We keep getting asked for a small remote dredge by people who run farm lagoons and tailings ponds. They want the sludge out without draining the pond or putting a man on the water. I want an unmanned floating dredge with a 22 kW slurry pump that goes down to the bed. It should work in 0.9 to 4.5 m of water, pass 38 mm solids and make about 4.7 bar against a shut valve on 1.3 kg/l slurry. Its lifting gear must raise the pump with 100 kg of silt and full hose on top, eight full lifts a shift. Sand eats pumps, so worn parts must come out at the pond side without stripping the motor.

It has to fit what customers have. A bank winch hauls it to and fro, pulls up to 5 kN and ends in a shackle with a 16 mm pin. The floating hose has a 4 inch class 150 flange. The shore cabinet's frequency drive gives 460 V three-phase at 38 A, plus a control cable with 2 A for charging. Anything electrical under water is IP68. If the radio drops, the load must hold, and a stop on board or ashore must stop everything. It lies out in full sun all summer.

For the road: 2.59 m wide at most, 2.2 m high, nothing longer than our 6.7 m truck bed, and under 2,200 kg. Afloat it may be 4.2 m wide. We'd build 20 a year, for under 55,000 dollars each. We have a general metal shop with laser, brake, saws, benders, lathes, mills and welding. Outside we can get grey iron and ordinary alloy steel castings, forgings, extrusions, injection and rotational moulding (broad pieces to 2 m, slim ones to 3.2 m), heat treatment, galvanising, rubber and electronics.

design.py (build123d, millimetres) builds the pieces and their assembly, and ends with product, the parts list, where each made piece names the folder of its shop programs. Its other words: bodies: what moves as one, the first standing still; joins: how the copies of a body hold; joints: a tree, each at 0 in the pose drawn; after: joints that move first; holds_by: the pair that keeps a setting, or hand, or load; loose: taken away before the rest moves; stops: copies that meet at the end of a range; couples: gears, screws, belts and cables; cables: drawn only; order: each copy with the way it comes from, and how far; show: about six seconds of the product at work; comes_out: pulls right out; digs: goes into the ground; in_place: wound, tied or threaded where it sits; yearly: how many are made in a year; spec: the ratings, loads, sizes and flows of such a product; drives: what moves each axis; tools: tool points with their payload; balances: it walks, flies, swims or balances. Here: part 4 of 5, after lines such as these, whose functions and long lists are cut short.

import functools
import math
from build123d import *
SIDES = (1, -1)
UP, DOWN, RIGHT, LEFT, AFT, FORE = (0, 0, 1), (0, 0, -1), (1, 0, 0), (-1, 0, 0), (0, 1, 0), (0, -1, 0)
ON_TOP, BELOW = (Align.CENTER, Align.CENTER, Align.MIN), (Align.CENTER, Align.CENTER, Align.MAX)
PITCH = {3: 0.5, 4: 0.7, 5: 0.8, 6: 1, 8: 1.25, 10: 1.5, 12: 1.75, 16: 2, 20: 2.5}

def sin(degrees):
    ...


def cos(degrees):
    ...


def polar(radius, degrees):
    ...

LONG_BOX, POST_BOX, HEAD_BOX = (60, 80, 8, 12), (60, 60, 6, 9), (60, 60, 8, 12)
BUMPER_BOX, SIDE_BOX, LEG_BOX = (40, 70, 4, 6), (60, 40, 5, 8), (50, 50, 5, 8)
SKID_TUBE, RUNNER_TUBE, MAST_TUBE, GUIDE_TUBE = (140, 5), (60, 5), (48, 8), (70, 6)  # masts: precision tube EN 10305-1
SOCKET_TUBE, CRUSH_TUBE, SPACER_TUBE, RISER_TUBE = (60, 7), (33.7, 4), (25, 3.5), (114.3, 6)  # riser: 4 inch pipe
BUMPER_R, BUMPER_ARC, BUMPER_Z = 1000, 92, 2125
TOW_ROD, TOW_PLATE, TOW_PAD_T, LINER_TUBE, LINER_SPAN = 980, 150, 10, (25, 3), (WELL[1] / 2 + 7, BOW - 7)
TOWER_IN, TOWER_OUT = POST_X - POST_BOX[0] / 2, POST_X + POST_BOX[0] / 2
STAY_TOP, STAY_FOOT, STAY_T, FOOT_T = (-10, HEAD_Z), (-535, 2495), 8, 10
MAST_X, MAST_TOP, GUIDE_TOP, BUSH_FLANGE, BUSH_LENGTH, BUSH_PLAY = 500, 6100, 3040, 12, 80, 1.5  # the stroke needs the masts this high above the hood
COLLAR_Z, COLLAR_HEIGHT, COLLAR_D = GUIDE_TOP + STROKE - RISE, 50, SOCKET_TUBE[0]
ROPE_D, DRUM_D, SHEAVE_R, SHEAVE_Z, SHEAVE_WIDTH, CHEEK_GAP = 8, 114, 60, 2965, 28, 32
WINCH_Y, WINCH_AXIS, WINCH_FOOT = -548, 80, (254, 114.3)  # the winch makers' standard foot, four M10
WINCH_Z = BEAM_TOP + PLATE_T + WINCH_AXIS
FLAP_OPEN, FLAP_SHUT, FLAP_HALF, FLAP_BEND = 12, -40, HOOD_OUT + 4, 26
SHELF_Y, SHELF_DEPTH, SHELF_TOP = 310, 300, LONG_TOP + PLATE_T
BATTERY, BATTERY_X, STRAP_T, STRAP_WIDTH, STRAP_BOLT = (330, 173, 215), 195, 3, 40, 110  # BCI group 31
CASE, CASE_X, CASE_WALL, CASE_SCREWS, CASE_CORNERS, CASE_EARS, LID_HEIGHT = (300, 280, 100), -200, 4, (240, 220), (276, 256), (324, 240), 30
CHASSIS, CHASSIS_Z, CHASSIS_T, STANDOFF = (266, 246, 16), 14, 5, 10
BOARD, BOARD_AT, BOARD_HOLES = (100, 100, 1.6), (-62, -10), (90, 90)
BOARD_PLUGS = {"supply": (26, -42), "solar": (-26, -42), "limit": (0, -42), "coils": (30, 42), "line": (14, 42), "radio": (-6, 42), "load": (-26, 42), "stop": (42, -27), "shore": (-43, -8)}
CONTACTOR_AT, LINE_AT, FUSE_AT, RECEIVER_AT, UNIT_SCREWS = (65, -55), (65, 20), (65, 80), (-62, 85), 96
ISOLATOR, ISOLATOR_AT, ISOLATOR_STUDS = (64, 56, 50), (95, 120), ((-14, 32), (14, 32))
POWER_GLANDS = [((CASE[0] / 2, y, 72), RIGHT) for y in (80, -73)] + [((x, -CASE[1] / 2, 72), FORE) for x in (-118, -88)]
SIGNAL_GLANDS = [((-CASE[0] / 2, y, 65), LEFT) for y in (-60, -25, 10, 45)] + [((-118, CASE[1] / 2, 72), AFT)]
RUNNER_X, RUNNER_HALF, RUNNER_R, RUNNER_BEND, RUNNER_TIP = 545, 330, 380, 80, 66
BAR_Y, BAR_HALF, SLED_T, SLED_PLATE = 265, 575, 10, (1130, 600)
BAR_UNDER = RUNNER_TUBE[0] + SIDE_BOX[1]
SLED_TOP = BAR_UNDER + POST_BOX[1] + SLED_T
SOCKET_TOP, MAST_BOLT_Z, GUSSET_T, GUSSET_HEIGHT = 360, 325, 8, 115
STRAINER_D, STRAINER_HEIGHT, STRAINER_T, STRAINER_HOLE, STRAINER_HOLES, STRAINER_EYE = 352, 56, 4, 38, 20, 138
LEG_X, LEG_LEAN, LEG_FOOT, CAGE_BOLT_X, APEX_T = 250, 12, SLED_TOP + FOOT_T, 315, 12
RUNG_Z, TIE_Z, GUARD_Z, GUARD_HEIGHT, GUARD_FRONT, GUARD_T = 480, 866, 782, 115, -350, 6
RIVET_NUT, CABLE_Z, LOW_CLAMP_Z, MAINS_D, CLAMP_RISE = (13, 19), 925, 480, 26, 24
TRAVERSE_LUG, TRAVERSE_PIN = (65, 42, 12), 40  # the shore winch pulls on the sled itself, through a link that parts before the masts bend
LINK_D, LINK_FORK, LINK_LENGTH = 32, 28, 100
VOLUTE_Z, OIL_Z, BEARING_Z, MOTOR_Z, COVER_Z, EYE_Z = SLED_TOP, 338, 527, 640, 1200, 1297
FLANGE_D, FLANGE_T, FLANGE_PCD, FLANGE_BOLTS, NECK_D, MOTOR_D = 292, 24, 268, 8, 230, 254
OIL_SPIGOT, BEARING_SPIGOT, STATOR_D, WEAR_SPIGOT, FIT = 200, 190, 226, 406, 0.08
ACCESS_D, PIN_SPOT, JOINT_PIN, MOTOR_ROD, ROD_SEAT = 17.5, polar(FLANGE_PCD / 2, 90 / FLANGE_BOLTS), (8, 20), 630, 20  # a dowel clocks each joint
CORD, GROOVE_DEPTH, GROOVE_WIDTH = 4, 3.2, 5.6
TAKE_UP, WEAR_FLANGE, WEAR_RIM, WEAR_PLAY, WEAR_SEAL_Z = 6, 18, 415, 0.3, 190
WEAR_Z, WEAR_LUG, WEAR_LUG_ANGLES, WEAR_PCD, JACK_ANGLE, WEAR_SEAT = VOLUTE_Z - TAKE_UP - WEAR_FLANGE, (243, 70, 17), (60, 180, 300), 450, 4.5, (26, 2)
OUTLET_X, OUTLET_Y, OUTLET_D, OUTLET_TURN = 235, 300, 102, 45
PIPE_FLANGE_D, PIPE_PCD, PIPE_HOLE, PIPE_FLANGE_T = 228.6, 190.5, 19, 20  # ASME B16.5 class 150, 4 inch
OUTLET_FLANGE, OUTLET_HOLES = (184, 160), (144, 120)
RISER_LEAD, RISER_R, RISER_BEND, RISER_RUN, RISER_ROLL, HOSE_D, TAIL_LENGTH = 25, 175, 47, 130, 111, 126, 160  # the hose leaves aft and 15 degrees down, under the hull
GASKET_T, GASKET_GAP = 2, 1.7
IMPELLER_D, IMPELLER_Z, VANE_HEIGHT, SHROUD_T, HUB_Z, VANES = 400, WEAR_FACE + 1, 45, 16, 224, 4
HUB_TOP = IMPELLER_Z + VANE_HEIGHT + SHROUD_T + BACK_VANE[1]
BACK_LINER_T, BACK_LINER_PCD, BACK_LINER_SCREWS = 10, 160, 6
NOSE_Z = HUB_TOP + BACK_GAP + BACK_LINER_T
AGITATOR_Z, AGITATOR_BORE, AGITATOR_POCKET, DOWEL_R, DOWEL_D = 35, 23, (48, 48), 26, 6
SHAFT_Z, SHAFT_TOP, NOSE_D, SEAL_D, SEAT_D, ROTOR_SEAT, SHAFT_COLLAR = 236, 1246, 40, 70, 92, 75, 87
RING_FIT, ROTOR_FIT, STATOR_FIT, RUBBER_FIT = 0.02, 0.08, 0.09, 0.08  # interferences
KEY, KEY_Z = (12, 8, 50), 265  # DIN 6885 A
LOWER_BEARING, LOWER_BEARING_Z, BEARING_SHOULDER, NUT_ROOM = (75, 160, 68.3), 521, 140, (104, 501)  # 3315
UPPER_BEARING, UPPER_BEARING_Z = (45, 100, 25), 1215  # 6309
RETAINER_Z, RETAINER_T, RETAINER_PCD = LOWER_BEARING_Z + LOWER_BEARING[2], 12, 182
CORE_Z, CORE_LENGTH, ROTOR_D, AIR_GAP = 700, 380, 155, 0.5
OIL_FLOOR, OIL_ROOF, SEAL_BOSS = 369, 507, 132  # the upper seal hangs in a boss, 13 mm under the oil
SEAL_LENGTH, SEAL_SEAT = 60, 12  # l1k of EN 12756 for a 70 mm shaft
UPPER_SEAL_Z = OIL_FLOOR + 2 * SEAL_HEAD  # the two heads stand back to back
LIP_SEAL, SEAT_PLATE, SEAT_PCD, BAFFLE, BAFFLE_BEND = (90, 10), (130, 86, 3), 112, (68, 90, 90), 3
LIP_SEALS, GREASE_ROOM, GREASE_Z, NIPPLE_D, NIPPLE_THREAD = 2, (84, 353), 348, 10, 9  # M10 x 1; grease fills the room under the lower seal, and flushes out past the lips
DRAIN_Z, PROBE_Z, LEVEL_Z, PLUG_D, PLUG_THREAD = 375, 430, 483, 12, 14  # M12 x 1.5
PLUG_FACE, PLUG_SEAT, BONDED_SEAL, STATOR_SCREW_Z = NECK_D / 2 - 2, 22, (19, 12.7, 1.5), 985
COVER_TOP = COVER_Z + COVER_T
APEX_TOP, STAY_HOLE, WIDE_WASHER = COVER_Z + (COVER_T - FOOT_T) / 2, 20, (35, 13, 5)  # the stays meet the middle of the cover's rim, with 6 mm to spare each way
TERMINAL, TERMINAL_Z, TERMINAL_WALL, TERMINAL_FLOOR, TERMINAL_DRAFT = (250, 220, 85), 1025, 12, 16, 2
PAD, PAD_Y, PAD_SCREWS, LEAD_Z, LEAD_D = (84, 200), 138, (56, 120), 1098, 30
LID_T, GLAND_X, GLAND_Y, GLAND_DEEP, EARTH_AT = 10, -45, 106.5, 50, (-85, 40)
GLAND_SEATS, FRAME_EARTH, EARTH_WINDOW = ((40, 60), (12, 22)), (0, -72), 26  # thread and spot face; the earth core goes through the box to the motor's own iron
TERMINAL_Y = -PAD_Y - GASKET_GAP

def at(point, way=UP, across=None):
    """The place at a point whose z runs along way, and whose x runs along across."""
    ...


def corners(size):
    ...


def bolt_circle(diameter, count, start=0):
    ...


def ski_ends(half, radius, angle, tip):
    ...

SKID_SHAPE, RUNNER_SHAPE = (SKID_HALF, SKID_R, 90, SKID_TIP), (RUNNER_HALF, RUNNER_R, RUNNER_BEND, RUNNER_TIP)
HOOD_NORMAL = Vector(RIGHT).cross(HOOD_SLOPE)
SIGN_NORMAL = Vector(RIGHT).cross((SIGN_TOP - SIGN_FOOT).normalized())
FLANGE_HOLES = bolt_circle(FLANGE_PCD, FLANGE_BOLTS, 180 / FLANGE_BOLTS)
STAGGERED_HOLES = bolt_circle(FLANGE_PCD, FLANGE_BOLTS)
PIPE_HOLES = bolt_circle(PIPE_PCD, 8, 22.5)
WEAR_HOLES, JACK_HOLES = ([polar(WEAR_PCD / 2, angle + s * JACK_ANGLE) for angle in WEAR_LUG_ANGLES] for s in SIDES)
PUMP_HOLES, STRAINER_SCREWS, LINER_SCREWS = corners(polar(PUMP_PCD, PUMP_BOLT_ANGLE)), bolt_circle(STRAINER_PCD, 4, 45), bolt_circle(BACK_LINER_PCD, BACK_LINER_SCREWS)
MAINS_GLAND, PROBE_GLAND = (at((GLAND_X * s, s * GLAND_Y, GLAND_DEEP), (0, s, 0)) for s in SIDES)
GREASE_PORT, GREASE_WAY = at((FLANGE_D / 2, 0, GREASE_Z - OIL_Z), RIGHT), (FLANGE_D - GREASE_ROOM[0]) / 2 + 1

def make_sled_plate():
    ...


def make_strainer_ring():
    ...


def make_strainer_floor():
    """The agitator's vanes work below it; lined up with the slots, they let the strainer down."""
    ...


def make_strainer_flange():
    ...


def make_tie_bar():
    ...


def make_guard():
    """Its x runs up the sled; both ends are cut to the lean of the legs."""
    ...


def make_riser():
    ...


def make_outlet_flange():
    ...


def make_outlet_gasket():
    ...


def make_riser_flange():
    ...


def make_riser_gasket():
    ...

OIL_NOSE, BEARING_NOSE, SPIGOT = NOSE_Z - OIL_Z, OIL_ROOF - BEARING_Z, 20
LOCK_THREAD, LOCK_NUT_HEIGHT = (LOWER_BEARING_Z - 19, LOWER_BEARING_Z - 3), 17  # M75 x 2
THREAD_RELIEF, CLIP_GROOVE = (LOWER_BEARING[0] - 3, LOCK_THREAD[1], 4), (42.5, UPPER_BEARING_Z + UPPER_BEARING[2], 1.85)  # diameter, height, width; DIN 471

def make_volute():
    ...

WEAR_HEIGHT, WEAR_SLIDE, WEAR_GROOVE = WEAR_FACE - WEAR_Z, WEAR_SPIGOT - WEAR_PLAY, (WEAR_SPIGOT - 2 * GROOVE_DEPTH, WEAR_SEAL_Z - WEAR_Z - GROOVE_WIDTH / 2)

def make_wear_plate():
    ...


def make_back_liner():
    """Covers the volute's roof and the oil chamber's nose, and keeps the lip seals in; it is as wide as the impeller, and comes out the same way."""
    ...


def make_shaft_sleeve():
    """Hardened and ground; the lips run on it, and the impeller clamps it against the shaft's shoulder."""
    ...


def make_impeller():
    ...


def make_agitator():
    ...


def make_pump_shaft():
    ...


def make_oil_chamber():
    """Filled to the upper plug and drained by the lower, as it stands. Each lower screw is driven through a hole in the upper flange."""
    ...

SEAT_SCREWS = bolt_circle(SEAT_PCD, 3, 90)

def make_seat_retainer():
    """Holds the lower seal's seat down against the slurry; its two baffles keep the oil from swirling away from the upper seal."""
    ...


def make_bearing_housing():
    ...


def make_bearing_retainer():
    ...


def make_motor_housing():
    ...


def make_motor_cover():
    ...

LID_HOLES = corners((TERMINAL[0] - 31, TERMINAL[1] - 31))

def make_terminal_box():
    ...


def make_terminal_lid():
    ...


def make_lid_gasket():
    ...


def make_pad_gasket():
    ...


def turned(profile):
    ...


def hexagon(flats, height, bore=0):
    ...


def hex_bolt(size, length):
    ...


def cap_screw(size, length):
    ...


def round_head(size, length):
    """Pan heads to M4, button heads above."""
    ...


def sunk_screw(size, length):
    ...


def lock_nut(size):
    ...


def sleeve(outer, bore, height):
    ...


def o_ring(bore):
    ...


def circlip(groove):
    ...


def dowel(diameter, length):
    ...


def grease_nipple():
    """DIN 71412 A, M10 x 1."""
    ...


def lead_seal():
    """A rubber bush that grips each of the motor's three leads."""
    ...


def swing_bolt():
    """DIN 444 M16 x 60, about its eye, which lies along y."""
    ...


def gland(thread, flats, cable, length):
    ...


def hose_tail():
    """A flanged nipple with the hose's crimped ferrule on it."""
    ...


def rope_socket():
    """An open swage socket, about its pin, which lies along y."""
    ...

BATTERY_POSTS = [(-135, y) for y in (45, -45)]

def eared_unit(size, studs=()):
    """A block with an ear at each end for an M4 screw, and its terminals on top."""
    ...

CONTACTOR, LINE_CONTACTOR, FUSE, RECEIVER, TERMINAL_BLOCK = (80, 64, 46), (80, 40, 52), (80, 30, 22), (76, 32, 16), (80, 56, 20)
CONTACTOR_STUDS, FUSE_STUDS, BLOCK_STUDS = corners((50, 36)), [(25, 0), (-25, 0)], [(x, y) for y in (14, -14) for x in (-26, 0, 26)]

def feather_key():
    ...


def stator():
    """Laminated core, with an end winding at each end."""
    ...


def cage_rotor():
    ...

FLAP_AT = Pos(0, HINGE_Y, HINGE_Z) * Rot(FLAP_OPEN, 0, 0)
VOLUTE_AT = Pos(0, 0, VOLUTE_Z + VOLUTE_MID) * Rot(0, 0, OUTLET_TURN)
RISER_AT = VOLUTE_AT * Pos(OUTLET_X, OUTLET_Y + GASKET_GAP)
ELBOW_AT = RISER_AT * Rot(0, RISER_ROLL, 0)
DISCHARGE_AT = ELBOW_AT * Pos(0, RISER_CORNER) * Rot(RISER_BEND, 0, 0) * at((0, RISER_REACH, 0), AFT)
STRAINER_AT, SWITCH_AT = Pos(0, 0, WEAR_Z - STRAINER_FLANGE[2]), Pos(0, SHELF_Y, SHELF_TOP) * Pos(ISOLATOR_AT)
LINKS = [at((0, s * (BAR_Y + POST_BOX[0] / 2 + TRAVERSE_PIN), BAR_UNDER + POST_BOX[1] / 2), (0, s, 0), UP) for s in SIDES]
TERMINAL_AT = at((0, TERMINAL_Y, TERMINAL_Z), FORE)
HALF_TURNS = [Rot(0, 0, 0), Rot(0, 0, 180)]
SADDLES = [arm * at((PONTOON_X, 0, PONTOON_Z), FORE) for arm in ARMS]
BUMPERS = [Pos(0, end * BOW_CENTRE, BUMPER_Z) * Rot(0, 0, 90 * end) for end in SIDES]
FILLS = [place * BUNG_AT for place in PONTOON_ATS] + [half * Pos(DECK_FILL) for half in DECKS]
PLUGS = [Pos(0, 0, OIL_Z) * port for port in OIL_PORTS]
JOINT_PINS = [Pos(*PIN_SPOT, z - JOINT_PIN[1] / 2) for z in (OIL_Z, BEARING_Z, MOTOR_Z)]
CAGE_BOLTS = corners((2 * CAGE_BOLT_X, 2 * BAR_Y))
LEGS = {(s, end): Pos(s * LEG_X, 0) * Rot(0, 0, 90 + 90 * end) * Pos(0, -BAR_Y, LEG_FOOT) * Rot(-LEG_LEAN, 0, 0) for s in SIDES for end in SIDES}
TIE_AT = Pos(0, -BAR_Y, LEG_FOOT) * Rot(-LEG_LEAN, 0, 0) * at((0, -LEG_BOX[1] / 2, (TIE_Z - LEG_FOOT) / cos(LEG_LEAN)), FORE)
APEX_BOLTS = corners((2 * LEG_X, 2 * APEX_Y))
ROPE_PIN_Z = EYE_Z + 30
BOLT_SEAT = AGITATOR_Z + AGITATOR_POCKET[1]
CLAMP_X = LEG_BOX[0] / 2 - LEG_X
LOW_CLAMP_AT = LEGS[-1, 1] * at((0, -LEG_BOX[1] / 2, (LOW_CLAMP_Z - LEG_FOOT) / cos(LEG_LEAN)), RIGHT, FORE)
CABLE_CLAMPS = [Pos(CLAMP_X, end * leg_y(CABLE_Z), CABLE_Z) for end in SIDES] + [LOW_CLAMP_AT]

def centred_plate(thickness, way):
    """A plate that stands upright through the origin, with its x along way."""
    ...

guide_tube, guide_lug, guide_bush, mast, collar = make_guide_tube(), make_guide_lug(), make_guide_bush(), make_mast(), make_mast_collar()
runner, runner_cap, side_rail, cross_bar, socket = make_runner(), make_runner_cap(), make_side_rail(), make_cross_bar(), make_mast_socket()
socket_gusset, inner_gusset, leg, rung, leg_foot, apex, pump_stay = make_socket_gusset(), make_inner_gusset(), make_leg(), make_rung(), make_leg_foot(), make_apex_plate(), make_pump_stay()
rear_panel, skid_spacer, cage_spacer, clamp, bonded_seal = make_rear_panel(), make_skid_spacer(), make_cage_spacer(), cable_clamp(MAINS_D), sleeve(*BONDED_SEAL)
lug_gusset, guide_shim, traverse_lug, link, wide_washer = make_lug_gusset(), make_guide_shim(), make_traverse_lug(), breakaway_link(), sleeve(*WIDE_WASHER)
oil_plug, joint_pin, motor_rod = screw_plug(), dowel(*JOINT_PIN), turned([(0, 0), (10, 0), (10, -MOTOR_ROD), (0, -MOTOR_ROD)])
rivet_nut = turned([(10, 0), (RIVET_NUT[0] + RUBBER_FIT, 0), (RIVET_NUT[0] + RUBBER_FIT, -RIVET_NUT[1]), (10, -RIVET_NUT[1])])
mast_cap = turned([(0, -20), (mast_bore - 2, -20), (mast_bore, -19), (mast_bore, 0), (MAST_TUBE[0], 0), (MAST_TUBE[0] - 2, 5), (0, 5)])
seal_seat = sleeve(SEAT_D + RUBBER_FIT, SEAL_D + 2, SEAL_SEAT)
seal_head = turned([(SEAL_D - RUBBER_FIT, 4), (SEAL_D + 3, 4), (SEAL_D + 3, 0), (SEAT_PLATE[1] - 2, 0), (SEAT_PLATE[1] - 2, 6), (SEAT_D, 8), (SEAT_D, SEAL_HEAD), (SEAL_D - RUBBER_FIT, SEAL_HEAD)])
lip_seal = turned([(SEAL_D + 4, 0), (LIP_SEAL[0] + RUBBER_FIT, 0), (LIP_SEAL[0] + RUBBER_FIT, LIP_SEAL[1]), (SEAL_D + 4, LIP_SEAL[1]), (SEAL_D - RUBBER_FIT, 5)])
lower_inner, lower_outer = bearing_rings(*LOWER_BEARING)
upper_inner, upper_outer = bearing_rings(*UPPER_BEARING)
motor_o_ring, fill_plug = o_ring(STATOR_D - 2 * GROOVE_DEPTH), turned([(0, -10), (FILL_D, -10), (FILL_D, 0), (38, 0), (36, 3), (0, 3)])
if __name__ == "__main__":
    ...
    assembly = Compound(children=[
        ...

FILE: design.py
        *[Pos(s * RUNNER_X, 0, RUNNER_TUBE[0] / 2) * runner for s in SIDES],  # Runner
        *[Pos(s * RUNNER_X, 0, RUNNER_TUBE[0] / 2) * end * runner_cap for s in SIDES for end in ski_ends(*RUNNER_SHAPE)],  # Runner cap
        *[Pos(s * RUNNER_X, 0, BAR_UNDER - SIDE_BOX[1] / 2) * side_rail for s in SIDES],  # Side rail
        *[Pos(0, s * BAR_Y, BAR_UNDER + POST_BOX[1] / 2) * cross_bar for s in SIDES],  # Cross bar
        *[Pos(0, s * (BAR_Y + POST_BOX[0] / 2), BAR_UNDER + POST_BOX[1] / 2) * centred_plate(TRAVERSE_LUG[2], (0, s, 0)) * traverse_lug for s in SIDES],  # Traverse lug
        *[place * link for place in LINKS],  # Breakaway link
        *[Pos(LINK_FORK / 2, 0) * at(place.position, RIGHT) * hex_bolt(10, 45) for place in LINKS],  # Link bolt
        *[Pos(-LINK_FORK / 2, 0) * at(place.position, LEFT) * lock_nut(10) for place in LINKS],  # Link nut
        *[Pos(x, y, BAR_UNDER) * cage_spacer for x, y in CAGE_BOLTS],  # Cage spacer
        Pos(0, 0, SLED_TOP - SLED_T) * make_sled_plate(),  # Sled plate-1
        *[Pos(s * MAST_X, 0, SLED_TOP) * socket for s in SIDES],  # Mast socket
        *[Pos(s * MAST_X, end * SOCKET_TUBE[0] / 2, SLED_TOP) * centred_plate(GUSSET_T, (0, end, 0)) * socket_gusset for s in SIDES for end in SIDES],  # Socket gusset
        *[Pos(s * (MAST_X - SOCKET_TUBE[0] / 2), 0, SLED_TOP) * centred_plate(GUSSET_T, (-s, 0, 0)) * inner_gusset for s in SIDES],  # Inner gusset
        *[Pos(s * MAST_X, 0, SLED_TOP) * mast for s in SIDES],  # Mast
        *[Pos(s * MAST_X, 0, MAST_TOP) * mast_cap for s in SIDES],  # Mast cap
        *[at((s * MAST_X, -SOCKET_TUBE[0] / 2, MAST_BOLT_Z), FORE) * hex_bolt(12, 80) for s in SIDES],  # Mast bolt
        *[at((s * MAST_X, SOCKET_TUBE[0] / 2, MAST_BOLT_Z), AFT) * lock_nut(12) for s in SIDES],  # Mast nut
        *[Pos(s * MAST_X, 0, COLLAR_Z) * collar for s in SIDES],  # Mast collar
        *[at((s * MAST_X, -COLLAR_D / 2, COLLAR_Z + COLLAR_HEIGHT / 2), FORE) * hex_bolt(12, 80) for s in SIDES],  # Collar bolt
        *[at((s * MAST_X, COLLAR_D / 2, COLLAR_Z + COLLAR_HEIGHT / 2), AFT) * lock_nut(12) for s in SIDES],  # Collar nut
        *[LEGS[1, end] * leg for end in SIDES],  # Right leg
        *[LEGS[-1, end] * leg for end in SIDES],  # Left leg
        Pos(LEG_X, 0, RUNG_Z) * rung,  # Right rung-1
        Pos(-LEG_X, 0, RUNG_Z) * rung,  # Left rung-1
        *[Pos(s * LEG_X, end * BAR_Y, SLED_TOP) * Rot(0, 0, 90 - 90 * s) * leg_foot for s in SIDES for end in SIDES],  # Leg foot
        *[Pos(s * LEG_X, 0, APEX_TOP - APEX_T) * apex for s in SIDES],  # Apex plate
        Pos(0, 0, GUARD_Z) * Rot(0, -90, 0) * make_guard(),  # Guard-1
        *[Pos(x, y, LEG_FOOT) * hex_bolt(16, 110) for x, y in CAGE_BOLTS],  # Cage bolt
        *[at((x, y, BAR_UNDER), DOWN) * lock_nut(16) for x, y in CAGE_BOLTS],  # Cage nut
        TIE_AT * make_tie_bar(),  # Tie bar-1
        *[TIE_AT * Pos(s * LEG_X, 0) * rivet_nut for s in SIDES],  # Rivet nut
        *[TIE_AT * Pos(s * LEG_X, 0, FOOT_T) * hex_bolt(10, 25) for s in SIDES],  # Tie bar bolt
        *[place * clamp for place in CABLE_CLAMPS],  # Cable clamp
        *[turn * Pos(0, 0, APEX_TOP) * pump_stay for turn in HALF_TURNS],  # Pump stay
        *[Pos(x, y, APEX_TOP + FOOT_T) * wide_washer for x, y in APEX_BOLTS],  # Apex washer
        *[Pos(x, y, APEX_TOP + FOOT_T + WIDE_WASHER[2]) * hex_bolt(12, 30) for x, y in APEX_BOLTS],  # Apex bolt

        VOLUTE_AT * make_volute(),  # Volute-1
        Pos(0, 0, WEAR_Z) * make_wear_plate(),  # Wear plate-1
        Pos(0, 0, WEAR_SEAL_Z) * o_ring(WEAR_GROOVE[0]),  # Wear plate O-ring-1
        *[at((x, y, WEAR_Z + WEAR_SEAT[1]), DOWN) * hex_bolt(12, 45) for x, y in WEAR_HOLES],  # Wear plate bolt
        *[at((x, y, VOLUTE_Z - 30), DOWN) * hex_bolt(12, 30) for x, y in JACK_HOLES],  # Jack screw
        STRAINER_AT * make_strainer_flange(),  # Strainer flange-1
        STRAINER_AT * Pos(0, 0, -STRAINER_HEIGHT / 2) * make_strainer_ring(),  # Strainer ring-1
        STRAINER_AT * Pos(0, 0, -STRAINER_HEIGHT - STRAINER_T) * make_strainer_floor(),  # Strainer floor-1
        *[STRAINER_AT * at((x, y, 0), DOWN) * cap_screw(8, 20) for x, y in STRAINER_SCREWS],  # Strainer screw
        *[at((x, y, SLED_TOP - SLED_T), DOWN) * hex_bolt(12, 30) for x, y in PUMP_HOLES],  # Pump bolt
        ELBOW_AT * make_riser(),  # Riser-1
        RISER_AT * at((0, 0, 0), AFT) * make_outlet_flange(),  # Outlet flange-1
        RISER_AT * at((0, -(GASKET_GAP + GASKET_T) / 2, 0), AFT) * make_outlet_gasket(),  # Outlet gasket-1
        *[RISER_AT * at((x, PIPE_FLANGE_T, z), AFT) * hex_bolt(16, 45) for x, z in corners(OUTLET_HOLES)],  # Outlet bolt
        DISCHARGE_AT * Pos(0, 0, -PIPE_FLANGE_T) * make_riser_flange(),  # Riser flange-1
        DISCHARGE_AT * Pos(0, 0, (GASKET_GAP - GASKET_T) / 2) * make_riser_gasket(),  # Riser gasket-1
        DISCHARGE_AT * Pos(0, 0, GASKET_GAP) * hose_tail(),  # Hose tail-1
        *[DISCHARGE_AT * Pos(x, y, GASKET_GAP + PIPE_FLANGE_T) * hex_bolt(16, 40) for x, y in PIPE_HOLES],  # Riser bolt
        Pos(0, 0, OIL_Z) * make_oil_chamber(),  # Oil chamber-1
        *[Pos(x, y, OIL_Z + FLANGE_T) * cap_screw(10, 40) for x, y in FLANGE_HOLES],  # Volute bolt
        *[place * joint_pin for place in JOINT_PINS],  # Joint dowel
        *[place * bonded_seal for place in PLUGS],  # Bonded seal
        *[place * Pos(0, 0, BONDED_SEAL[2]) * oil_plug for place in PLUGS[:2]],  # Oil plug
        PLUGS[2] * Pos(0, 0, BONDED_SEAL[2]) * turned([(0, -45), (6, -45), (6, -12), (PLUG_D, -12), (PLUG_D, 0), (19, 0), (19, 12), (14, 14), (14, 28), (0, 28)]),  # Moisture probe-1
        Pos(0, 0, OIL_Z) * GREASE_PORT * grease_nipple(),  # Grease nipple-1
        Pos(0, 0, BEARING_Z) * make_bearing_housing(),  # Bearing housing-1
        *[Pos(x, y, BEARING_Z + FLANGE_T) * cap_screw(10, 45) for x, y in STAGGERED_HOLES],  # Chamber bolt
        *[Pos(x, y, MOTOR_Z - ROD_SEAT + MOTOR_ROD) * motor_rod for x, y in FLANGE_HOLES],  # Motor rod
        Pos(0, 0, RETAINER_Z) * make_bearing_retainer(),  # Bearing retainer-1
        *[Pos(x, y, RETAINER_Z + RETAINER_T) * cap_screw(8, 25) for x, y in bolt_circle(RETAINER_PCD, 4)],  # Retainer screw
        Pos(0, 0, MOTOR_Z) * make_motor_housing(),  # Motor housing-1
        Pos(0, 0, CORE_Z) * stator(),  # Stator-1
        at((0, -(STATOR_D + STATOR_FIT) / 2 - 20, STATOR_SCREW_Z), FORE) * (Cylinder(5, 20, align=BELOW) - Pos(0, 0, -6) * hexagon(5, 6)),  # Stator screw-1
        Pos(0, 0, COVER_Z) * make_motor_cover(),  # Motor cover-1
        *[Pos(x, y, COVER_TOP) * lock_nut(10) for x, y in FLANGE_HOLES],  # Cover nut
        Pos(0, 0, OIL_Z + OIL_NOSE / 2) * o_ring(OIL_SPIGOT - 2 * GROOVE_DEPTH),  # Volute O-ring-1
        Pos(0, 0, BEARING_Z + BEARING_NOSE / 2) * o_ring(BEARING_SPIGOT - 2 * GROOVE_DEPTH),  # Chamber O-ring-1
        *[Pos(0, 0, z) * motor_o_ring for z in (MOTOR_Z + SPIGOT / 2, COVER_Z - SPIGOT / 2)],  # Motor O-ring
        *[Pos(0, 0, z) * seal_seat for z in (OIL_FLOOR - SEAL_SEAT, UPPER_SEAL_Z)],  # Seal seat
        Pos(0, 0, OIL_FLOOR) * make_seat_retainer(),  # Seat retainer-1
        *[Pos(x, y, OIL_FLOOR + SEAT_PLATE[2]) * cap_screw(6, 10) for x, y in SEAT_SCREWS],  # Seat screw
        *[Pos(0, 0, NOSE_Z + k * LIP_SEAL[1]) * lip_seal for k in range(LIP_SEALS)],  # Lip seal
        at((0, 0, NOSE_Z), DOWN) * make_back_liner(),  # Back liner-1
        *[at((x, y, NOSE_Z - BACK_LINER_T), DOWN) * sunk_screw(8, 25) for x, y in LINER_SCREWS],  # Liner screw
        *[at((0, 0, z), way) * seal_head for z, way in ((OIL_FLOOR, UP), (UPPER_SEAL_Z, DOWN))],  # Seal head
        Pos(0, 0, LOWER_BEARING_Z) * lower_outer,  # Lower bearing-1
        Pos(0, 0, LOWER_BEARING_Z) * lower_inner,  # Lower bearing inner ring-1
        Pos(0, 0, UPPER_BEARING_Z) * upper_outer,  # Upper bearing-1
        Pos(0, 0, UPPER_BEARING_Z) * upper_inner,  # Upper bearing inner ring-1
        Pos(0, 0, SHAFT_Z) * make_pump_shaft(),  # Pump shaft-1
        Pos(0, 0, CORE_Z) * cage_rotor(),  # Rotor-1
        Pos(0, 0, LOWER_BEARING_Z - LOCK_NUT_HEIGHT) * sleeve(98, LOWER_BEARING[0], LOCK_NUT_HEIGHT),  # Bearing nut-1
        Pos(0, 0, CLIP_GROOVE[1]) * circlip(CLIP_GROOVE[0]),  # Circlip-1
        at((NOSE_D / 2 - 5, 0, KEY_Z), RIGHT, UP) * feather_key(),  # Impeller key-1
        Pos(0, 0, HUB_TOP) * make_shaft_sleeve(),  # Shaft sleeve-1
        Pos(0, 0, IMPELLER_Z + VANE_HEIGHT) * make_impeller(),  # Impeller-1
        Pos(0, 0, AGITATOR_Z) * make_agitator(),  # Agitator-1
        Pos(-DOWEL_R, 0, HUB_Z - 10) * dowel(DOWEL_D, 20),  # Agitator dowel-1
        at((0, 0, BOLT_SEAT), DOWN) * sleeve(39, 21.4, 3),  # Lock washer-1
        at((0, 0, BOLT_SEAT - 3), DOWN) * hex_bolt(20, 180),  # Agitator bolt-1
        TERMINAL_AT * make_terminal_box(),  # Terminal box-1
        TERMINAL_AT * Pos(0, 0, -(GASKET_GAP + GASKET_T) / 2) * make_pad_gasket(),  # Pad gasket-1
        *[TERMINAL_AT * Pos(x, y, TERMINAL_FLOOR) * cap_screw(8, 30) for x, y in corners(PAD_SCREWS)],  # Pad screw
        TERMINAL_AT * Pos(0, 0, TERMINAL_FLOOR) * eared_unit(TERMINAL_BLOCK, BLOCK_STUDS),  # Terminal block-1
        *[TERMINAL_AT * Pos(s * UNIT_SCREWS / 2, 0, TERMINAL_FLOOR + 3) * round_head(4, 8) for s in SIDES],  # Block screw
        TERMINAL_AT * Pos(*EARTH_AT, TERMINAL_FLOOR) * round_head(6, 8),  # Earth screw-1
        TERMINAL_AT * Pos(*FRAME_EARTH, -GASKET_GAP) * sleeve(15, 8.4, 0.8),  # Earth washer-1
        TERMINAL_AT * Pos(*FRAME_EARTH, 0.8 - GASKET_GAP) * cap_screw(8, 12),  # Frame earth screw-1
        TERMINAL_AT * Pos(0, LEAD_Z - TERMINAL_Z) * lead_seal(),  # Lead seal-1
        TERMINAL_AT * Pos(0, 0, TERMINAL[2] + (GASKET_GAP - GASKET_T) / 2) * make_lid_gasket(),  # Lid gasket-1
        TERMINAL_AT * Pos(0, 0, TERMINAL[2] + GASKET_GAP) * make_terminal_lid(),  # Terminal lid-1
        *[TERMINAL_AT * Pos(x, y, TERMINAL[2] + GASKET_GAP + LID_T) * cap_screw(8, 25) for x, y in LID_HOLES],  # Terminal lid screw
        TERMINAL_AT * MAINS_GLAND * Pos(0, 0, (GASKET_GAP - GASKET_T) / 2) * sleeve(50, 40, GASKET_T),  # Mains gland washer-1
        TERMINAL_AT * MAINS_GLAND * Pos(0, 0, GASKET_GAP) * gland(40, 50, MAINS_D + 0.5, 48),  # Mains gland-1
        TERMINAL_AT * PROBE_GLAND * Pos(0, 0, (GASKET_GAP - GASKET_T) / 2) * sleeve(16, 12, GASKET_T),  # Probe gland washer-1
        TERMINAL_AT * PROBE_GLAND * Pos(0, 0, GASKET_GAP) * gland(12, 16, 5.5, 20),  # Probe gland-1
        Pos(0, 0, ROPE_PIN_Z) * swing_bolt(),  # Lifting eye-1
        Pos(0, 0, EYE_Z) * hexagon(24, 8, 16),  # Eye nut-1
        Pos(0, 0, ROPE_PIN_Z) * rope_socket(),  # Rope socket-1
        at((0, -19, ROPE_PIN_Z), FORE) * hex_bolt(16, 60),  # Rope pin-1
        at((0, 19, ROPE_PIN_Z), AFT) * lock_nut(16),  # Rope pin nut-1
    ])


# ---- The product

RED, BLACK, GALVANISED, STAINLESS = "#c81e0a paint", "#1c1c1e paint", "zinc steel", "stainless steel"
STEEL, IRON, ALUMINIUM, A4 = "structural steel S355", "cast iron", "aluminium 5052-H32", "stainless steel 316"


def made(material, finish, *names):
    return {name: {"folder": name.lower().replace(" ", "_"), "material": material, "finish": finish} for name in names}


def hardware(standard, *names):
    return {name: {"bought": standard, "material": A4, "finish": STAINLESS} for name in names}


def unit(name, material, finish, grams, threads=(), **more):
    return {"bought": name, "material": material, "finish": finish, "grams": grams, **({"threads": list(threads)} if threads else {}), **more}


def thread(male, size, start, end, pitch=None):
    return {"male": male, "d": size, "pitch": pitch or PITCH[size], "from": list(start), "to": list(end)}


def each(name, count):
    return [f"{name}-{k}" for k in range(1, count + 1)]


def some(name, *numbers):
    return [f"{name}-{k}" for k in numbers]


def put(way, travel, *copies):
    return {"put": list(copies), "from": list(way), "travel": travel}


def group(name, first, *steps):
    return {"group": name, "steps": [{"put": [first]}, *steps]}


def way_of(place):
    return [round(v, 6) for v in place.z_axis.direction]


def across(name, travel, per_side):
    """Copies that come in from the right, then as many from the left."""
    return [put((s, 0, 0), travel, *some(name, *range(k * per_side + 1, (k + 1) * per_side + 1))) for k, s in enumerate(SIDES)]


def point(place, *xyz):
    return [round(v, 1) for v in (place * Pos(*xyz)).position]


def cable(d, finish, *runs):
    """Each run is a body, then its points, each with the way in which the cable passes."""
    return {"d": d, "finish": finish, "through": [[body, [round(v, 1) for v in spot], list(way)] for body, *spots in runs for spot, way in spots]}


def in_case(x, y, z):
    return CASE_X + x, SHELF_Y + y, SHELF_TOP + z


def through_gland(place, way, length):
    """From outside, in through a gland of the control box."""
    inward = tuple(-v for v in way)
    return [(in_case(*(Vector(place) + Vector(way) * length)), inward), (in_case(*(Vector(place) - Vector(way) * 12)), inward)]


def down_the_post(k):
    """The way of the leads, side by side, down the back of the left post and along to their glands."""
    x, (_, y, z) = -TOWER_IN - 16 - 6 * k, in_case(*SIGNAL_GLANDS[k][0])
    return [((x, 34, 2820), DOWN), ((x, 34, z + 60), DOWN), ((x, 94, z), AFT), ((x, y - 26, z), AFT)]


def on_unit(middle, size, stud):
    return in_case(middle[0] + stud[0], middle[1] + stud[1], CHASSIS_Z + CHASSIS_T + size[2] + 12)


def on_board(name):
    x, y = BOARD_PLUGS[name]
    return in_case(BOARD_AT[0] + x, BOARD_AT[1] + y, CHASSIS_Z + STANDOFF + BOARD[2] + 6)


WINCH, HINGE = "winch: 12 V 1.5 kW DC motor, planetary gearbox 216:1, load brake, grooved drum and rope tension bar", "torque hinge 100 mm, 16 N m"
LOWER, UPPER = "double-row angular-contact ball bearing 3315, packed with grease, with sealing discs", "deep-groove ball bearing 6309-2RS"
MOTOR = "frameless induction motor 22 kW 460 V 38 A, six poles, with thermostat"
FOAM = "two-part polyurethane resin that rises to a rigid closed-cell filling, 64 kg/m3"
ENCLOSURE = "enclosure IP67 300 x 280 x 130, with mounting ears and brass inserts"
SLED = [copy for count, names in {
    1: ("Sled plate", "Strainer flange", "Strainer ring", "Strainer floor", "Right rung", "Left rung", "Guard", "Tie bar", "Volute", "Wear plate", "Riser", "Outlet flange", "Outlet gasket", "Riser flange", "Riser gasket", "Hose tail", "Oil chamber",
        "Moisture probe", "Grease nipple", "Seat retainer", "Back liner", "Bearing housing", "Bearing retainer", "Motor housing", "Stator", "Stator screw", "Motor cover", "Wear plate O-ring", "Volute O-ring", "Chamber O-ring", "Lower bearing", "Upper bearing",
        "Terminal box", "Pad gasket", "Terminal block", "Earth screw", "Earth washer", "Frame earth screw", "Lead seal", "Lid gasket", "Terminal lid", "Mains gland", "Mains gland washer", "Probe gland", "Probe gland washer",
        "Lifting eye", "Eye nut", "Rope socket", "Rope pin", "Rope pin nut"),
    2: ("Runner", "Side rail", "Cross bar", "Traverse lug", "Mast socket", "Inner gusset", "Mast", "Mast cap", "Mast bolt", "Mast nut", "Mast collar", "Collar bolt", "Collar nut", "Right leg", "Left leg", "Apex plate", "Rivet nut",
        "Tie bar bolt", "Breakaway link", "Link bolt", "Link nut", "Pump stay", "Oil plug", "Lip seal", "Motor O-ring", "Seal seat", "Block screw"),
    3: ("Bonded seal", "Joint dowel", "Seat screw", "Cable clamp", "Wear plate bolt", "Jack screw"),
    4: ("Runner cap", "Socket gusset", "Leg foot", "Cage spacer", "Cage bolt", "Cage nut", "Apex washer", "Apex bolt", "Strainer screw", "Pump bolt", "Outlet bolt", "Retainer screw", "Pad screw", "Terminal lid screw"),
    BACK_LINER_SCREWS: ("Liner screw",),
    8: ("Riser bolt", "Volute bolt", "Chamber bolt", "Motor rod", "Cover nut")}.items() for name in names for copy in each(name, count)]

ROTOR = each("Seal head", 2) + [f"{name}-1" for name in ("Pump shaft", "Rotor", "Lower bearing inner ring", "Upper bearing inner ring", "Bearing nut", "Circlip", "Impeller key", "Shaft sleeve", "Impeller", "Agitator", "Agitator dowel",
                                                         "Lock washer", "Agitator bolt")]
PONTOONS = {"right pontoon": (1, (1, 2)), "left pontoon": (2, (3, 4))}
DRUM_R = (DRUM_D + ROPE_D) / 2
ROPE_LEAN = math.degrees(math.atan2(-SHEAVE_R - WINCH_Y, SHEAVE_Z - WINCH_Z) - math.asin((SHEAVE_R + DRUM_R) / math.hypot(-SHEAVE_R - WINCH_Y, SHEAVE_Z - WINCH_Z)))
OUTLET_WAY = Vector(*polar(1, OUTLET_TURN + 90), 0)
FLAP_RANGE = FLAP_SHUT - FLAP_OPEN

# Steel and aluminium are MIG-welded; the floats' seams, cups, bosses and liners are extrusion-welded, and their fill plugs spin-welded.
WELDS = ([(f"{a}-{k}", f"{b}-{(k + 3) // 4}") for k in range(1, 9) for a, b in (("Port cup", "Hull half"), ("Bumper boss", "Deck half"), ("Skid spacer", "Skid"))] + list(zip(each("Fill plug", 4), each("Pontoon", 2) + each("Deck half", 2)))
         + [each("Hull half", 2), each("Deck half", 2)]
         + [(f"{cap}-{k}", f"{tube}-{(k + 1) // 2}") for cap, tube in (("Bumper cap", "Bumper"), ("Skid cap", "Skid"), ("Runner cap", "Runner"), ("Socket gusset", "Mast socket")) for k in range(1, 5)]
         + [(f"{a}-{k}", f"{b}-{k}") for k in (1, 2) for a, b in (("Bumper spacer", "Bumper"), ("Tow liner", "Deck half"), ("Cable clamp", "Left leg"), ("Traverse lug", "Cross bar"), ("Lug gusset", "Lifting lug"), ("Lifting lug", "Tower post"))]
         + [(f"Cage spacer-{k}", f"Cross bar-{2 - k % 2}") for k in range(1, 5)] + [("Rope keeper-1", copy) for copy in each("Sheave cheek", 2)]
         + [(f"Skid clip-{k}", f"Bracket sole-{(k + 1) // 2}") for k in range(1, 9)]
         + [(f"Bracket {a}-{k}", f"Bracket {b}-{k}") for k in range(1, 5) for a, b in (("strut", "sole"), ("gusset", "sole"), ("gusset", "strut"), ("seat", "strut"))]
         + [(beam, under) for beam in each("Long beam", 2) for under in each("Cross beam", 2) + each("Arm sleeve", 2) + ["Shelf-1"]]
         + [(f"Tower post-{k}", other) for k in (1, 2) for other in (f"Long beam-{k}", "Head beam-1")]
         + [(copy, "Head beam-1") for copy in each("Lifting lug", 2) + each("Lug gusset", 2) + each("Sheave cheek", 2)]
         + [("Winch plate-1", "Cross beam-2"), ("Winch plate-1", "Arm sleeve-1"), ("Sensor bracket-1", "Tower post-1"), ("Shore clamp-1", "Long beam-2"), ("Cable clamp-3", "Left leg-1")]
         + [(copy, "Shelf-1") for copy in each("Battery stop", 2)]
         + [(f"Guide lug-{k}", f"Guide tube-{(k + 3) // 4}") for k in range(1, 9)]
         + [(copy, "Hood front-1") for copy in each("Hood side", 2)] + [(copy, "Flap-1") for copy in each("Flap cheek", 2) + ["Flap doubler-1"]]
         + [(f"Saddle web-{k}", f"{other}-{(k + 1) // 2}") for k in range(1, 9) for other in ("Arm", "Saddle shoe")]
         + [(f"Side rail-{k}", other) for k in (1, 2) for other in (f"Runner-{k}", *each("Cross bar", 2))]
         + [(copy, "Sled plate-1") for copy in each("Cross bar", 2) + each("Mast socket", 2) + each("Socket gusset", 4) + each("Inner gusset", 2)]
         + [(f"Inner gusset-{k}", f"Mast socket-{k}") for k in (1, 2)] + [("Strainer floor-1", "Strainer ring-1"), ("Strainer ring-1", "Strainer flange-1"), ("Riser-1", "Riser flange-1"), ("Riser-1", "Outlet flange-1")]
         + [(f"{side} leg-{k}", other) for n, side in enumerate(("Right", "Left")) for k in (1, 2) for other in (f"{side} rung-1", f"Apex plate-{n + 1}", f"Leg foot-{2 * n + k}")]
         + [("Guard-1", "Right leg-2"), ("Guard-1", "Left leg-2")])
PRESSED = ([(f"Bumper blank-{k}", f"Bumper-{(k + 3) // 4}") for k in range(1, 9)] + list(zip(each("Deck insert", 8), each("Bumper boss", 8))) + [("Rivet nut-1", "Right leg-2"), ("Rivet nut-2", "Left leg-2")]
           + list(zip(each("Joint dowel", 3), ("Volute-1", "Oil chamber-1", "Bearing housing-1"))) + [(copy, "Oil chamber-1") for copy in each("Lip seal", LIP_SEALS)] + [("Lead seal-1", "Terminal box-1")]
           + [(copy, "Chassis-1") for copy in each("Standoff", 4)] + list(zip(each("Mast cap", 2), each("Mast", 2)))
           + [("Sheave bush-1", "Sheave-1"), ("Stator-1", "Motor housing-1"), ("Upper bearing-1", "Motor cover-1"), ("Rotor-1", "Pump shaft-1"), ("Lower bearing inner ring-1", "Pump shaft-1"), ("Upper bearing inner ring-1", "Pump shaft-1"),
              ("Seal seat-1", "Oil chamber-1"), ("Seal seat-2", "Bearing housing-1"), ("Seal head-1", "Pump shaft-1"), ("Seal head-2", "Pump shaft-1"), ("Agitator dowel-1", "Agitator-1")])

PUMP_STEPS = [
    group("shaft", "Pump shaft-1", put(DOWN, 360, "Lower bearing-1", "Lower bearing inner ring-1"), put(DOWN, 300, "Bearing nut-1")),
    group("motor case", "Motor housing-1", put(DOWN, 500, "Stator-1"), put(FORE, 30, "Stator screw-1")),
    group("eye", "Lifting eye-1", put(DOWN, 45, "Eye nut-1")),
    group("cover", "Motor cover-1", put(DOWN, 20, "Motor O-ring-2"), put(UP, 40, "@eye")),
    group("chamber", "Oil chamber-1", put(UP, 175, "Seal seat-1"), put(UP, 165, "Seat retainer-1"), put(UP, 170, *each("Seat screw", 3)), put(DOWN, 25, "Lip seal-2"), put(DOWN, 15, "Lip seal-1"),
          put(DOWN, 25, "Volute O-ring-1"), put(UP, 15, "Joint dowel-2"), put(RIGHT, 10, "Grease nipple-1"),
          put(AFT, 10, *each("Bonded seal", 2)), put(FORE, 10, "Bonded seal-3"), put(AFT, 30, *each("Oil plug", 2)), put(FORE, 60, "Moisture probe-1")),
    group("cartridge", "Bearing housing-1", put(DOWN, 20, "Seal seat-2"), put(DOWN, 60, "Chamber O-ring-1"), put(UP, 20, "Motor O-ring-1"), put(UP, 15, "Joint dowel-3"),
          put(UP, 430, "@shaft"), put(UP, 710, "Bearing retainer-1"), put(UP, 130, *each("Retainer screw", 4)), put(UP, 570, "Rotor-1"),
          put(UP, 40, "Upper bearing-1", "Upper bearing inner ring-1"), put(UP, 10, "Circlip-1"), put(DOWN, 235, "Seal head-2"), put(DOWN, 185, "Seal head-1")),
    group("agitator", "Agitator-1", put(UP, 30, "Agitator dowel-1")),
    group("wear plate", "Wear plate-1", put(UP, 40, "Wear plate O-ring-1"), put(DOWN, 35, *each("Jack screw", 3))),
    group("strainer", "Strainer ring-1", put(UP, 20, "Strainer flange-1"), put(DOWN, 20, "Strainer floor-1")),
    group("riser", "Riser-1", put(-OUTLET_WAY, 30, "Outlet flange-1"), put(way_of(DISCHARGE_AT), 30, "Riser flange-1")),
    group("pump", "Volute-1", put(UP, 15, "Joint dowel-1"), put(UP, 40, "@chamber"), put(UP, 215, *each("Volute bolt", 8)), put(UP, 300, "@cartridge"), put(UP, 160, *each("Chamber bolt", 8)),
          put(UP, 620, "@motor case"), put(UP, 80, "@cover"), put(UP, MOTOR_ROD, *each("Motor rod", 8)), put(UP, 40, *each("Cover nut", 8)),
          put(OUTLET_WAY, 50, "Outlet gasket-1"), put(OUTLET_WAY, 50, "@riser"),
          *[{"put": some("Outlet bolt", k, k + 2), "path": [list(OUTLET_WAY * 50), [0, 0, 150 * s]]} for k, s in zip((1, 2), SIDES)],
          put(way_of(DISCHARGE_AT), 20, "Riser gasket-1"), put(way_of(DISCHARGE_AT), 20, "Hose tail-1"), put(way_of(DISCHARGE_AT), 70, *each("Riser bolt", 8)),
          put(FORE, 20, "Pad gasket-1"), put(FORE, 30, "Terminal box-1"), put(FORE, 110, *each("Pad screw", 4), "Lead seal-1", "Earth washer-1"), put(FORE, 80, "Terminal block-1"),
          put(FORE, 110, *each("Block screw", 2), "Earth screw-1", "Frame earth screw-1"),
          *[put(way, 15, name) for way, gland_name in ((UP, "Mains gland"), (DOWN, "Probe gland")) for name in (f"{gland_name} washer-1", f"{gland_name}-1")],
          put(FORE, 10, "Lid gasket-1"), put(FORE, 20, "Terminal lid-1"), put(FORE, 30, *each("Terminal lid screw", 4)))]
SLED_STEPS = [
    *[group(f"runner {k}", f"Runner-{k}", *[put(way_of(end), 10, f"Runner cap-{2 * k - 1 + n}") for n, end in enumerate(ski_ends(*RUNNER_SHAPE))], put(UP, 20, f"Side rail-{k}")) for k in (1, 2)],
    *[group(f"{side.lower()} frame", f"{side} rung-1", put(AFT, 30, f"{side} leg-1"), put(FORE, 30, f"{side} leg-2"), put(UP, 20, f"Apex plate-{n + 1}"), put(DOWN, 20, *some("Leg foot", 2 * n + 1, 2 * n + 2)))
      for n, side in enumerate(("Right", "Left"))],
    group("cage", "Guard-1", put(AFT, 30, "@right frame"), put(AFT, 30, "@left frame"), put(RIGHT, 20, *each("Cable clamp", 2)), put(AFT, 20, "Cable clamp-3"), put(way_of(TIE_AT), 25, *each("Rivet nut", 2))),
    group("sled", "Sled plate-1", put(DOWN, 20, *each("Cross bar", 2)), put(DOWN, 70, *each("Cage spacer", 4)), put(AFT, 20, "Traverse lug-1"), put(FORE, 20, "Traverse lug-2"),
          put(DOWN, 450, "@runner 1"), put(DOWN, 450, "@runner 2"),
          put(UP, 20, *each("Mast socket", 2)), put(UP, 200, *each("Socket gusset", 4)), put(UP, 200, *each("Inner gusset", 2)),
          put(UP, 300, "@pump"), put(DOWN, 50, *each("Pump bolt", 4)),
          # The wear parts go in from below, as they are changed: with the pump on its sled
          put(DOWN, 240, "Shaft sleeve-1"), put(DOWN, 210, "Back liner-1"), put(DOWN, 225, *each("Liner screw", BACK_LINER_SCREWS)), put(RIGHT, 12, "Impeller key-1"), put(DOWN, 200, "Impeller-1"),
          put(DOWN, 130, "@wear plate"), put(DOWN, 100, *each("Wear plate bolt", 3)), put(DOWN, 275, "@agitator"), put(DOWN, 100, "Lock washer-1"), put(DOWN, 300, "Agitator bolt-1"),
          put(DOWN, 150, "@strainer"), put(DOWN, 90, *each("Strainer screw", 4)),
          put(AFT, 45, "Breakaway link-1"), put(FORE, 45, "Breakaway link-2"), put(RIGHT, 50, *each("Link bolt", 2)), put(LEFT, 25, *each("Link nut", 2)),
          put(UP, 1250, "@cage"), put(UP, 115, *each("Cage bolt", 4)), put(DOWN, 40, *each("Cage nut", 4)),
          put(way_of(TIE_AT), 15, "Tie bar-1"), put(way_of(TIE_AT), 30, *each("Tie bar bolt", 2)), put(UP, 100, *each("Pump stay", 2)), put(UP, 20, *each("Apex washer", 4)), put(UP, 50, *each("Apex bolt", 4)),
          put(UP, 50, "Rope socket-1"), put(FORE, 65, "Rope pin-1"), put(AFT, 30, "Rope pin nut-1"))]
FRAME_STEPS = [
    group("sheave", "Sheave-1", put(RIGHT, 40, "Sheave bush-1")),
    group("hood", "Hood front-1", *across("Hood side", 20, 1), put(HOOD_NORMAL, 10, "Solar grommet-1"), put(HOOD_NORMAL, 20, "Solar module-1"), put(-HOOD_NORMAL, 20, *each("Solar screw", 4)),
          put(SIGN_NORMAL, 20, "Hood sign-1"), put(-SIGN_NORMAL, 20, *each("Sign screw", 4))),
    group("flap", "Flap-1", put(way_of(FLAP_AT * Rot(180, 0, 0)), 30, *each("Flap cheek", 2), "Flap doubler-1"),
          *[put(way_of(FLAP_AT * Rot(180, 0, 0)), 30, f"Hinge-{k}", f"Hinge leaf-{k}") for k in range(1, 5)], put(way_of(FLAP_AT), 20, *each("Flap screw", 8))),
    *[group(f"guide {k}", f"Guide tube-{k}", *[put(UP, 700, f"Guide lug-{4 * k - 3 + n}") for n in range(4)], put(DOWN, 90, f"Guide bush-{2 * k - 1}"), put(UP, 90, f"Guide bush-{2 * k}"),
            put(AFT, 20, *some("Bush screw", 2 * k - 1, 2 * k))) for k in (1, 2)],
    group("chassis", "Chassis-1", put(DOWN, 15, *each("Standoff", 4)), put(UP, 20, "Hoist board-1"), put(UP, 15, *each("Board screw", 4)), put(UP, 20, "Contactor-1", "Line contactor-1", "Fuse-1", "Receiver-1"), put(UP, 75, *each("Unit screw", 8))),
    group("stop", "Stop box-1", put(UP, 45, "Stop button-1"), put(FORE, 15, "Stop gland-1")),
    group("control box", "Control box-1", *[put(way, 15, f"Power gland-{k + 1}") for k, (_, way) in enumerate(POWER_GLANDS)], put(LEFT, 15, *each("Signal gland", 4)), put(AFT, 15, "Signal gland-5", "Shore gland-1"),
          put(UP, 110, "@chassis"), put(UP, 110, *each("Chassis screw", 4))),
    group("frame", "Long beam-1", put(DOWN, 20, "Cross beam-1"), put(DOWN, 20, "Cross beam-2"), put(DOWN, 20, "Arm sleeve-1"), put(DOWN, 100, "Arm sleeve-2"), put(UP, 20, "Long beam-2"),
          put(UP, 100, "Winch plate-1", "Shelf-1"), put(UP, 20, *each("Tower post", 2), *each("Battery stop", 2)), put(LEFT, 20, "Sensor bracket-1"), put(RIGHT, 20, "Shore clamp-1"), put(UP, 20, "Head beam-1"),
          *across("Lifting lug", 20, 1), put(UP, 120, *each("Lug gusset", 2)), put(DOWN, 20, *each("Sheave cheek", 2)), put(RIGHT, 60, "Rope keeper-1"),
          put(UP, 100, "Winch-1", "Winch drum-1"), put(DOWN, 30, *each("Winch bolt", 4)), put(DOWN, 15, "Antenna grommet-1"), put(UP, 20, "Antenna-1"),
          put(DOWN, 120, "@sheave"), put(LEFT, 65, "Load pin-1"), put(LEFT, 45, *each("Flag screw", 2)),
          put(UP, 20, "@stop"), put(UP, 20, *each("Stop box screw", 2)), put(UP, 20, "Battery isolator-1"), put(UP, 90, *each("Isolator screw", 2)),
          put(UP, 10, "Sensor nut-2"), put(UP, 75, "Top limit sensor-1"), put(DOWN, 50, "Sensor nut-1"),
          put(UP, 50, "@control box"), put(UP, 110, *each("Box screw", 4)), put(UP, 60, "Control box lid-1"), put(UP, 50, *each("Box lid screw", 4)),
          put(UP, 50, "Battery-1"), put(UP, 240, "Battery strap-1"), put(UP, 20, *each("Strap screw", 2)),
          put(FORE, 1600, "@hood"), *across("Rear panel", 20, 1), *across("Hood screw", 20, 3), *across("Post bolt", 20, 4),
          *across("Stay foot", 20, 1), *across("Foot bolt", 25, 2), *across("Stay", 20, 1), *across("Stay bolt", 25, 2),
          *across("Guide shim", 20, 4), put(RIGHT, 60, "@guide 1"), put(LEFT, 60, "@guide 2"),
          *[{"put": some("Guide screw", *range(8 * k + 1, 8 * k + 9)), "path": [[-80 * s, 0, 0], [0, 90, 0], [0, 0, -1300]]} for k, s in enumerate(SIDES)],
          put(AFT, 120, "@flap"), put(DOWN, 20, *each("Hinge screw", 8)))]
FLOAT_STEPS = [
    *[group(f"bumper {k}", f"Bumper-{k}", *[put(way_of(place * Rot(0, 0, s * BUMPER_ARC / 2) * at((0, 0, 0), (0, s, 0))), 10, f"Bumper cap-{2 * k - 1 + n}") for n, s in enumerate(SIDES)],
            put((0, end, 0), 50, f"Bumper spacer-{k}"), put((0, -end, 0), 70, f"Tow rod-{k}"), put((0, end, 0), 25, f"Tow eye-{k}"), put((0, -end, 0), TOW_ROD, f"Tow eye nut-{k}")) for k, end, place in zip((1, 2), SIDES, BUMPERS)],
    *[group(f"bracket {k}", f"Bracket sole-{k}", put(DOWN, 20, *some("Skid clip", 2 * k - 1, 2 * k)), put(UP, 20, f"Bracket strut-{k}"), put(UP, 200, f"Bracket gusset-{k}"), put(UP, 20, f"Bracket seat-{k}")) for k in range(1, 5)],
    *[group(f"skid {k}", f"Skid-{k}", put(UP, 10, *some("Skid cap", 2 * k - 1, 2 * k)), put(RIGHT, 150, *some("Skid spacer", *range(4 * k - 3, 4 * k + 1))),
            *[put(UP, 120, f"@bracket {n}") for n in (2 * k - 1, 2 * k)],
            put((-s, 0, 0), 185, *some("Skid bolt", *range(4 * k - 3, 4 * k + 1))), put((s, 0, 0), 35, *some("Skid nut", *range(4 * k - 3, 4 * k + 1))),
            put(UP, 20, *some("Float pad", 2 * k - 1, 2 * k))) for k, s in zip((1, 2), SIDES)],
    *[group(f"arm {k}", f"Arm-{k}", *[put(way_of(place * Rot(turn, 0, 0)), 20, f"Saddle web-{2 * k - 1 + n}") for n, turn in enumerate((0, 180))], put(DOWN, 60, f"Saddle shoe-{k}")) for k, place in enumerate(SADDLES, 1)],
    *[group(name, f"Pontoon-{k}", {"put": [f"Pontoon foam-{k}"], "in_place": "poured"}, put(way_of(FILLS[k - 1]), 15, f"Fill plug-{k}"), *[put(UP, 100, f"@arm {n}") for n in arms],
            {"put": some("Band", *arms), "in_place": "opened"}) for name, (k, arms) in PONTOONS.items()]]

# Electrics
# 460 V three-phase, 38 A: the shore cabinet's frequency drive, which holds the motor to that current on a short line and has an earth-fault trip, feeds the pump by
#   4 x 10 mm2 with pilot cores for the thermostat and the moisture probe. The earth core is screwed to the motor housing itself, and bonded on to the terminal box.
#   Cable and hose are strapped together. They leave the sled aft, under the hull, and hang in a free bight to the floating line, whose first float lies 6 m astern:
#   nothing is paid out or taken back, and the bight pulls them away from the agitator. The first half metre of that line is drawn.
# 12 V, 125 A rated: battery, isolator, 150 A fuse, line contactor, reversing contactor, winch, in 35 mm2. Either contactor stops the winch, whose load brake holds without current.
# 12 V, 4 A: hoist board (F1), which feeds the receiver, the top limit sensor and the load pin, and makes its own 5 V.
#   By the load pin's first channel the controller ends a lift at 10 kN in the rope, and the lowering at 1 kN under the sled's weight: when it touches down, or the collars reach their stop.
#   Without the controller, two comparators drop the line contactor at 11 kN on the second channel, and at the top limit; it then closes for lowering only.
# 12 V, 1.8 A: hoist board (F2), the stop button aboard, the one ashore by the control cable, the coils of both contactors, Q1, Q2 and Q4. The loss of radio drops them all too.
# 24 V, 0.1 A: the holding circuit of the shore cabinet's main contactor, by the control cable and the stop button's second contact. So either button stops pump and hoist.
# 17 V: the solar module (0.9 A) and the shore cabinet's charger (2 A, by the control cable), shunt regulator on the hoist board, battery: 20 Ah a shift, and a full lift takes 2.
# Cores of one cable are drawn as one; cable ties, lugs, the thermostat's leads and the controller's firmware are left out
PLUS, MINUS = (on_unit(CONTACTOR_AT, CONTACTOR, stud) for stud in CONTACTOR_STUDS[:2])
FUSE_IN, FUSE_OUT = (on_unit(FUSE_AT, FUSE, stud) for stud in FUSE_STUDS)
LINE_OUT, LINE_IN = (on_unit(LINE_AT, LINE_CONTACTOR, stud) for stud in FUSE_STUDS)
SWITCH_OUT, SWITCH_IN = (point(SWITCH_AT, -ISOLATOR[0] / 2 - 12, y, z) for y, z in ISOLATOR_STUDS)
PLUS_POST, MINUS_POST = ((BATTERY_X + x, SHELF_Y + y, SHELF_TOP + BATTERY[2] + 12) for x, y in BATTERY_POSTS)
HOSE_X, HOSE_END = DISCHARGE_AT.position.X, (1250, 110)
MAINS_Y, LOOP_X, SHORE_X = TERMINAL_Y - GLAND_DEEP, CLAMP_X + CLAMP_RISE, CLAMP_RISE - TOWER_IN
GLAND_AT, PROBE_AT = TERMINAL_AT * MAINS_GLAND, TERMINAL_AT * PROBE_GLAND
STUD_TOP, EARTH_TOP = TERMINAL_FLOOR + TERMINAL_BLOCK[2] + 12, point(TERMINAL_AT, *FRAME_EARTH, 8.8 - GASKET_GAP)
CABLES = [
    cable(ROPE_D, "steel", ("drum", ((0, WINCH_Y + DRUM_R * cos(ROPE_LEAN), WINCH_Z - DRUM_R * sin(ROPE_LEAN)), (0, sin(ROPE_LEAN), cos(ROPE_LEAN)))),
          ("hull", *[((0, -SHEAVE_R * (1 + cos(a)), SHEAVE_Z + SHEAVE_R * sin(a)), (0, sin(a), cos(a))) for a in (ROPE_LEAN, 80, 130, 180)]), ("sled", ((0, 0, ROPE_PIN_Z + 110), DOWN))),
    cable(HOSE_D, "black rubber", ("sled", (point(DISCHARGE_AT, 0, 0, GASKET_GAP + TAIL_LENGTH), way_of(DISCHARGE_AT)), ((HOSE_X, *HOSE_END), AFT))),
    cable(MAINS_D, "black rubber", ("sled", (point(TERMINAL_AT, *BLOCK_STUDS[0], STUD_TOP), UP), (point(GLAND_AT, 0, 0, -15), UP), (point(GLAND_AT, 0, 0, 55), UP),
                                    ((GLAND_X, MAINS_Y, 1230), UP), (((GLAND_X + LOOP_X) / 2, MAINS_Y - 10, 1312), LEFT), ((LOOP_X, MAINS_Y - 20, 1230), DOWN), ((LOOP_X, MAINS_Y - 20, CABLE_Z + 85), DOWN),
                                    *[((LOOP_X, y, CABLE_Z), AFT) for y in (-125, 125)], ((LOOP_X - 24, 235, CABLE_Z - 125), DOWN),
                                    *[(point(LOW_CLAMP_AT, CLAMP_RISE, y, 0), (0, sin(LEG_LEAN), -cos(LEG_LEAN))) for y in (-40, 150)],
                                    ((-LEG_X, 420, 215), (0, 1, -0.15)), ((-LEG_X, 680, 185), (0, 1, -0.15)), ((HOSE_X - (HOSE_D + MAINS_D) / 2, *HOSE_END), AFT))),
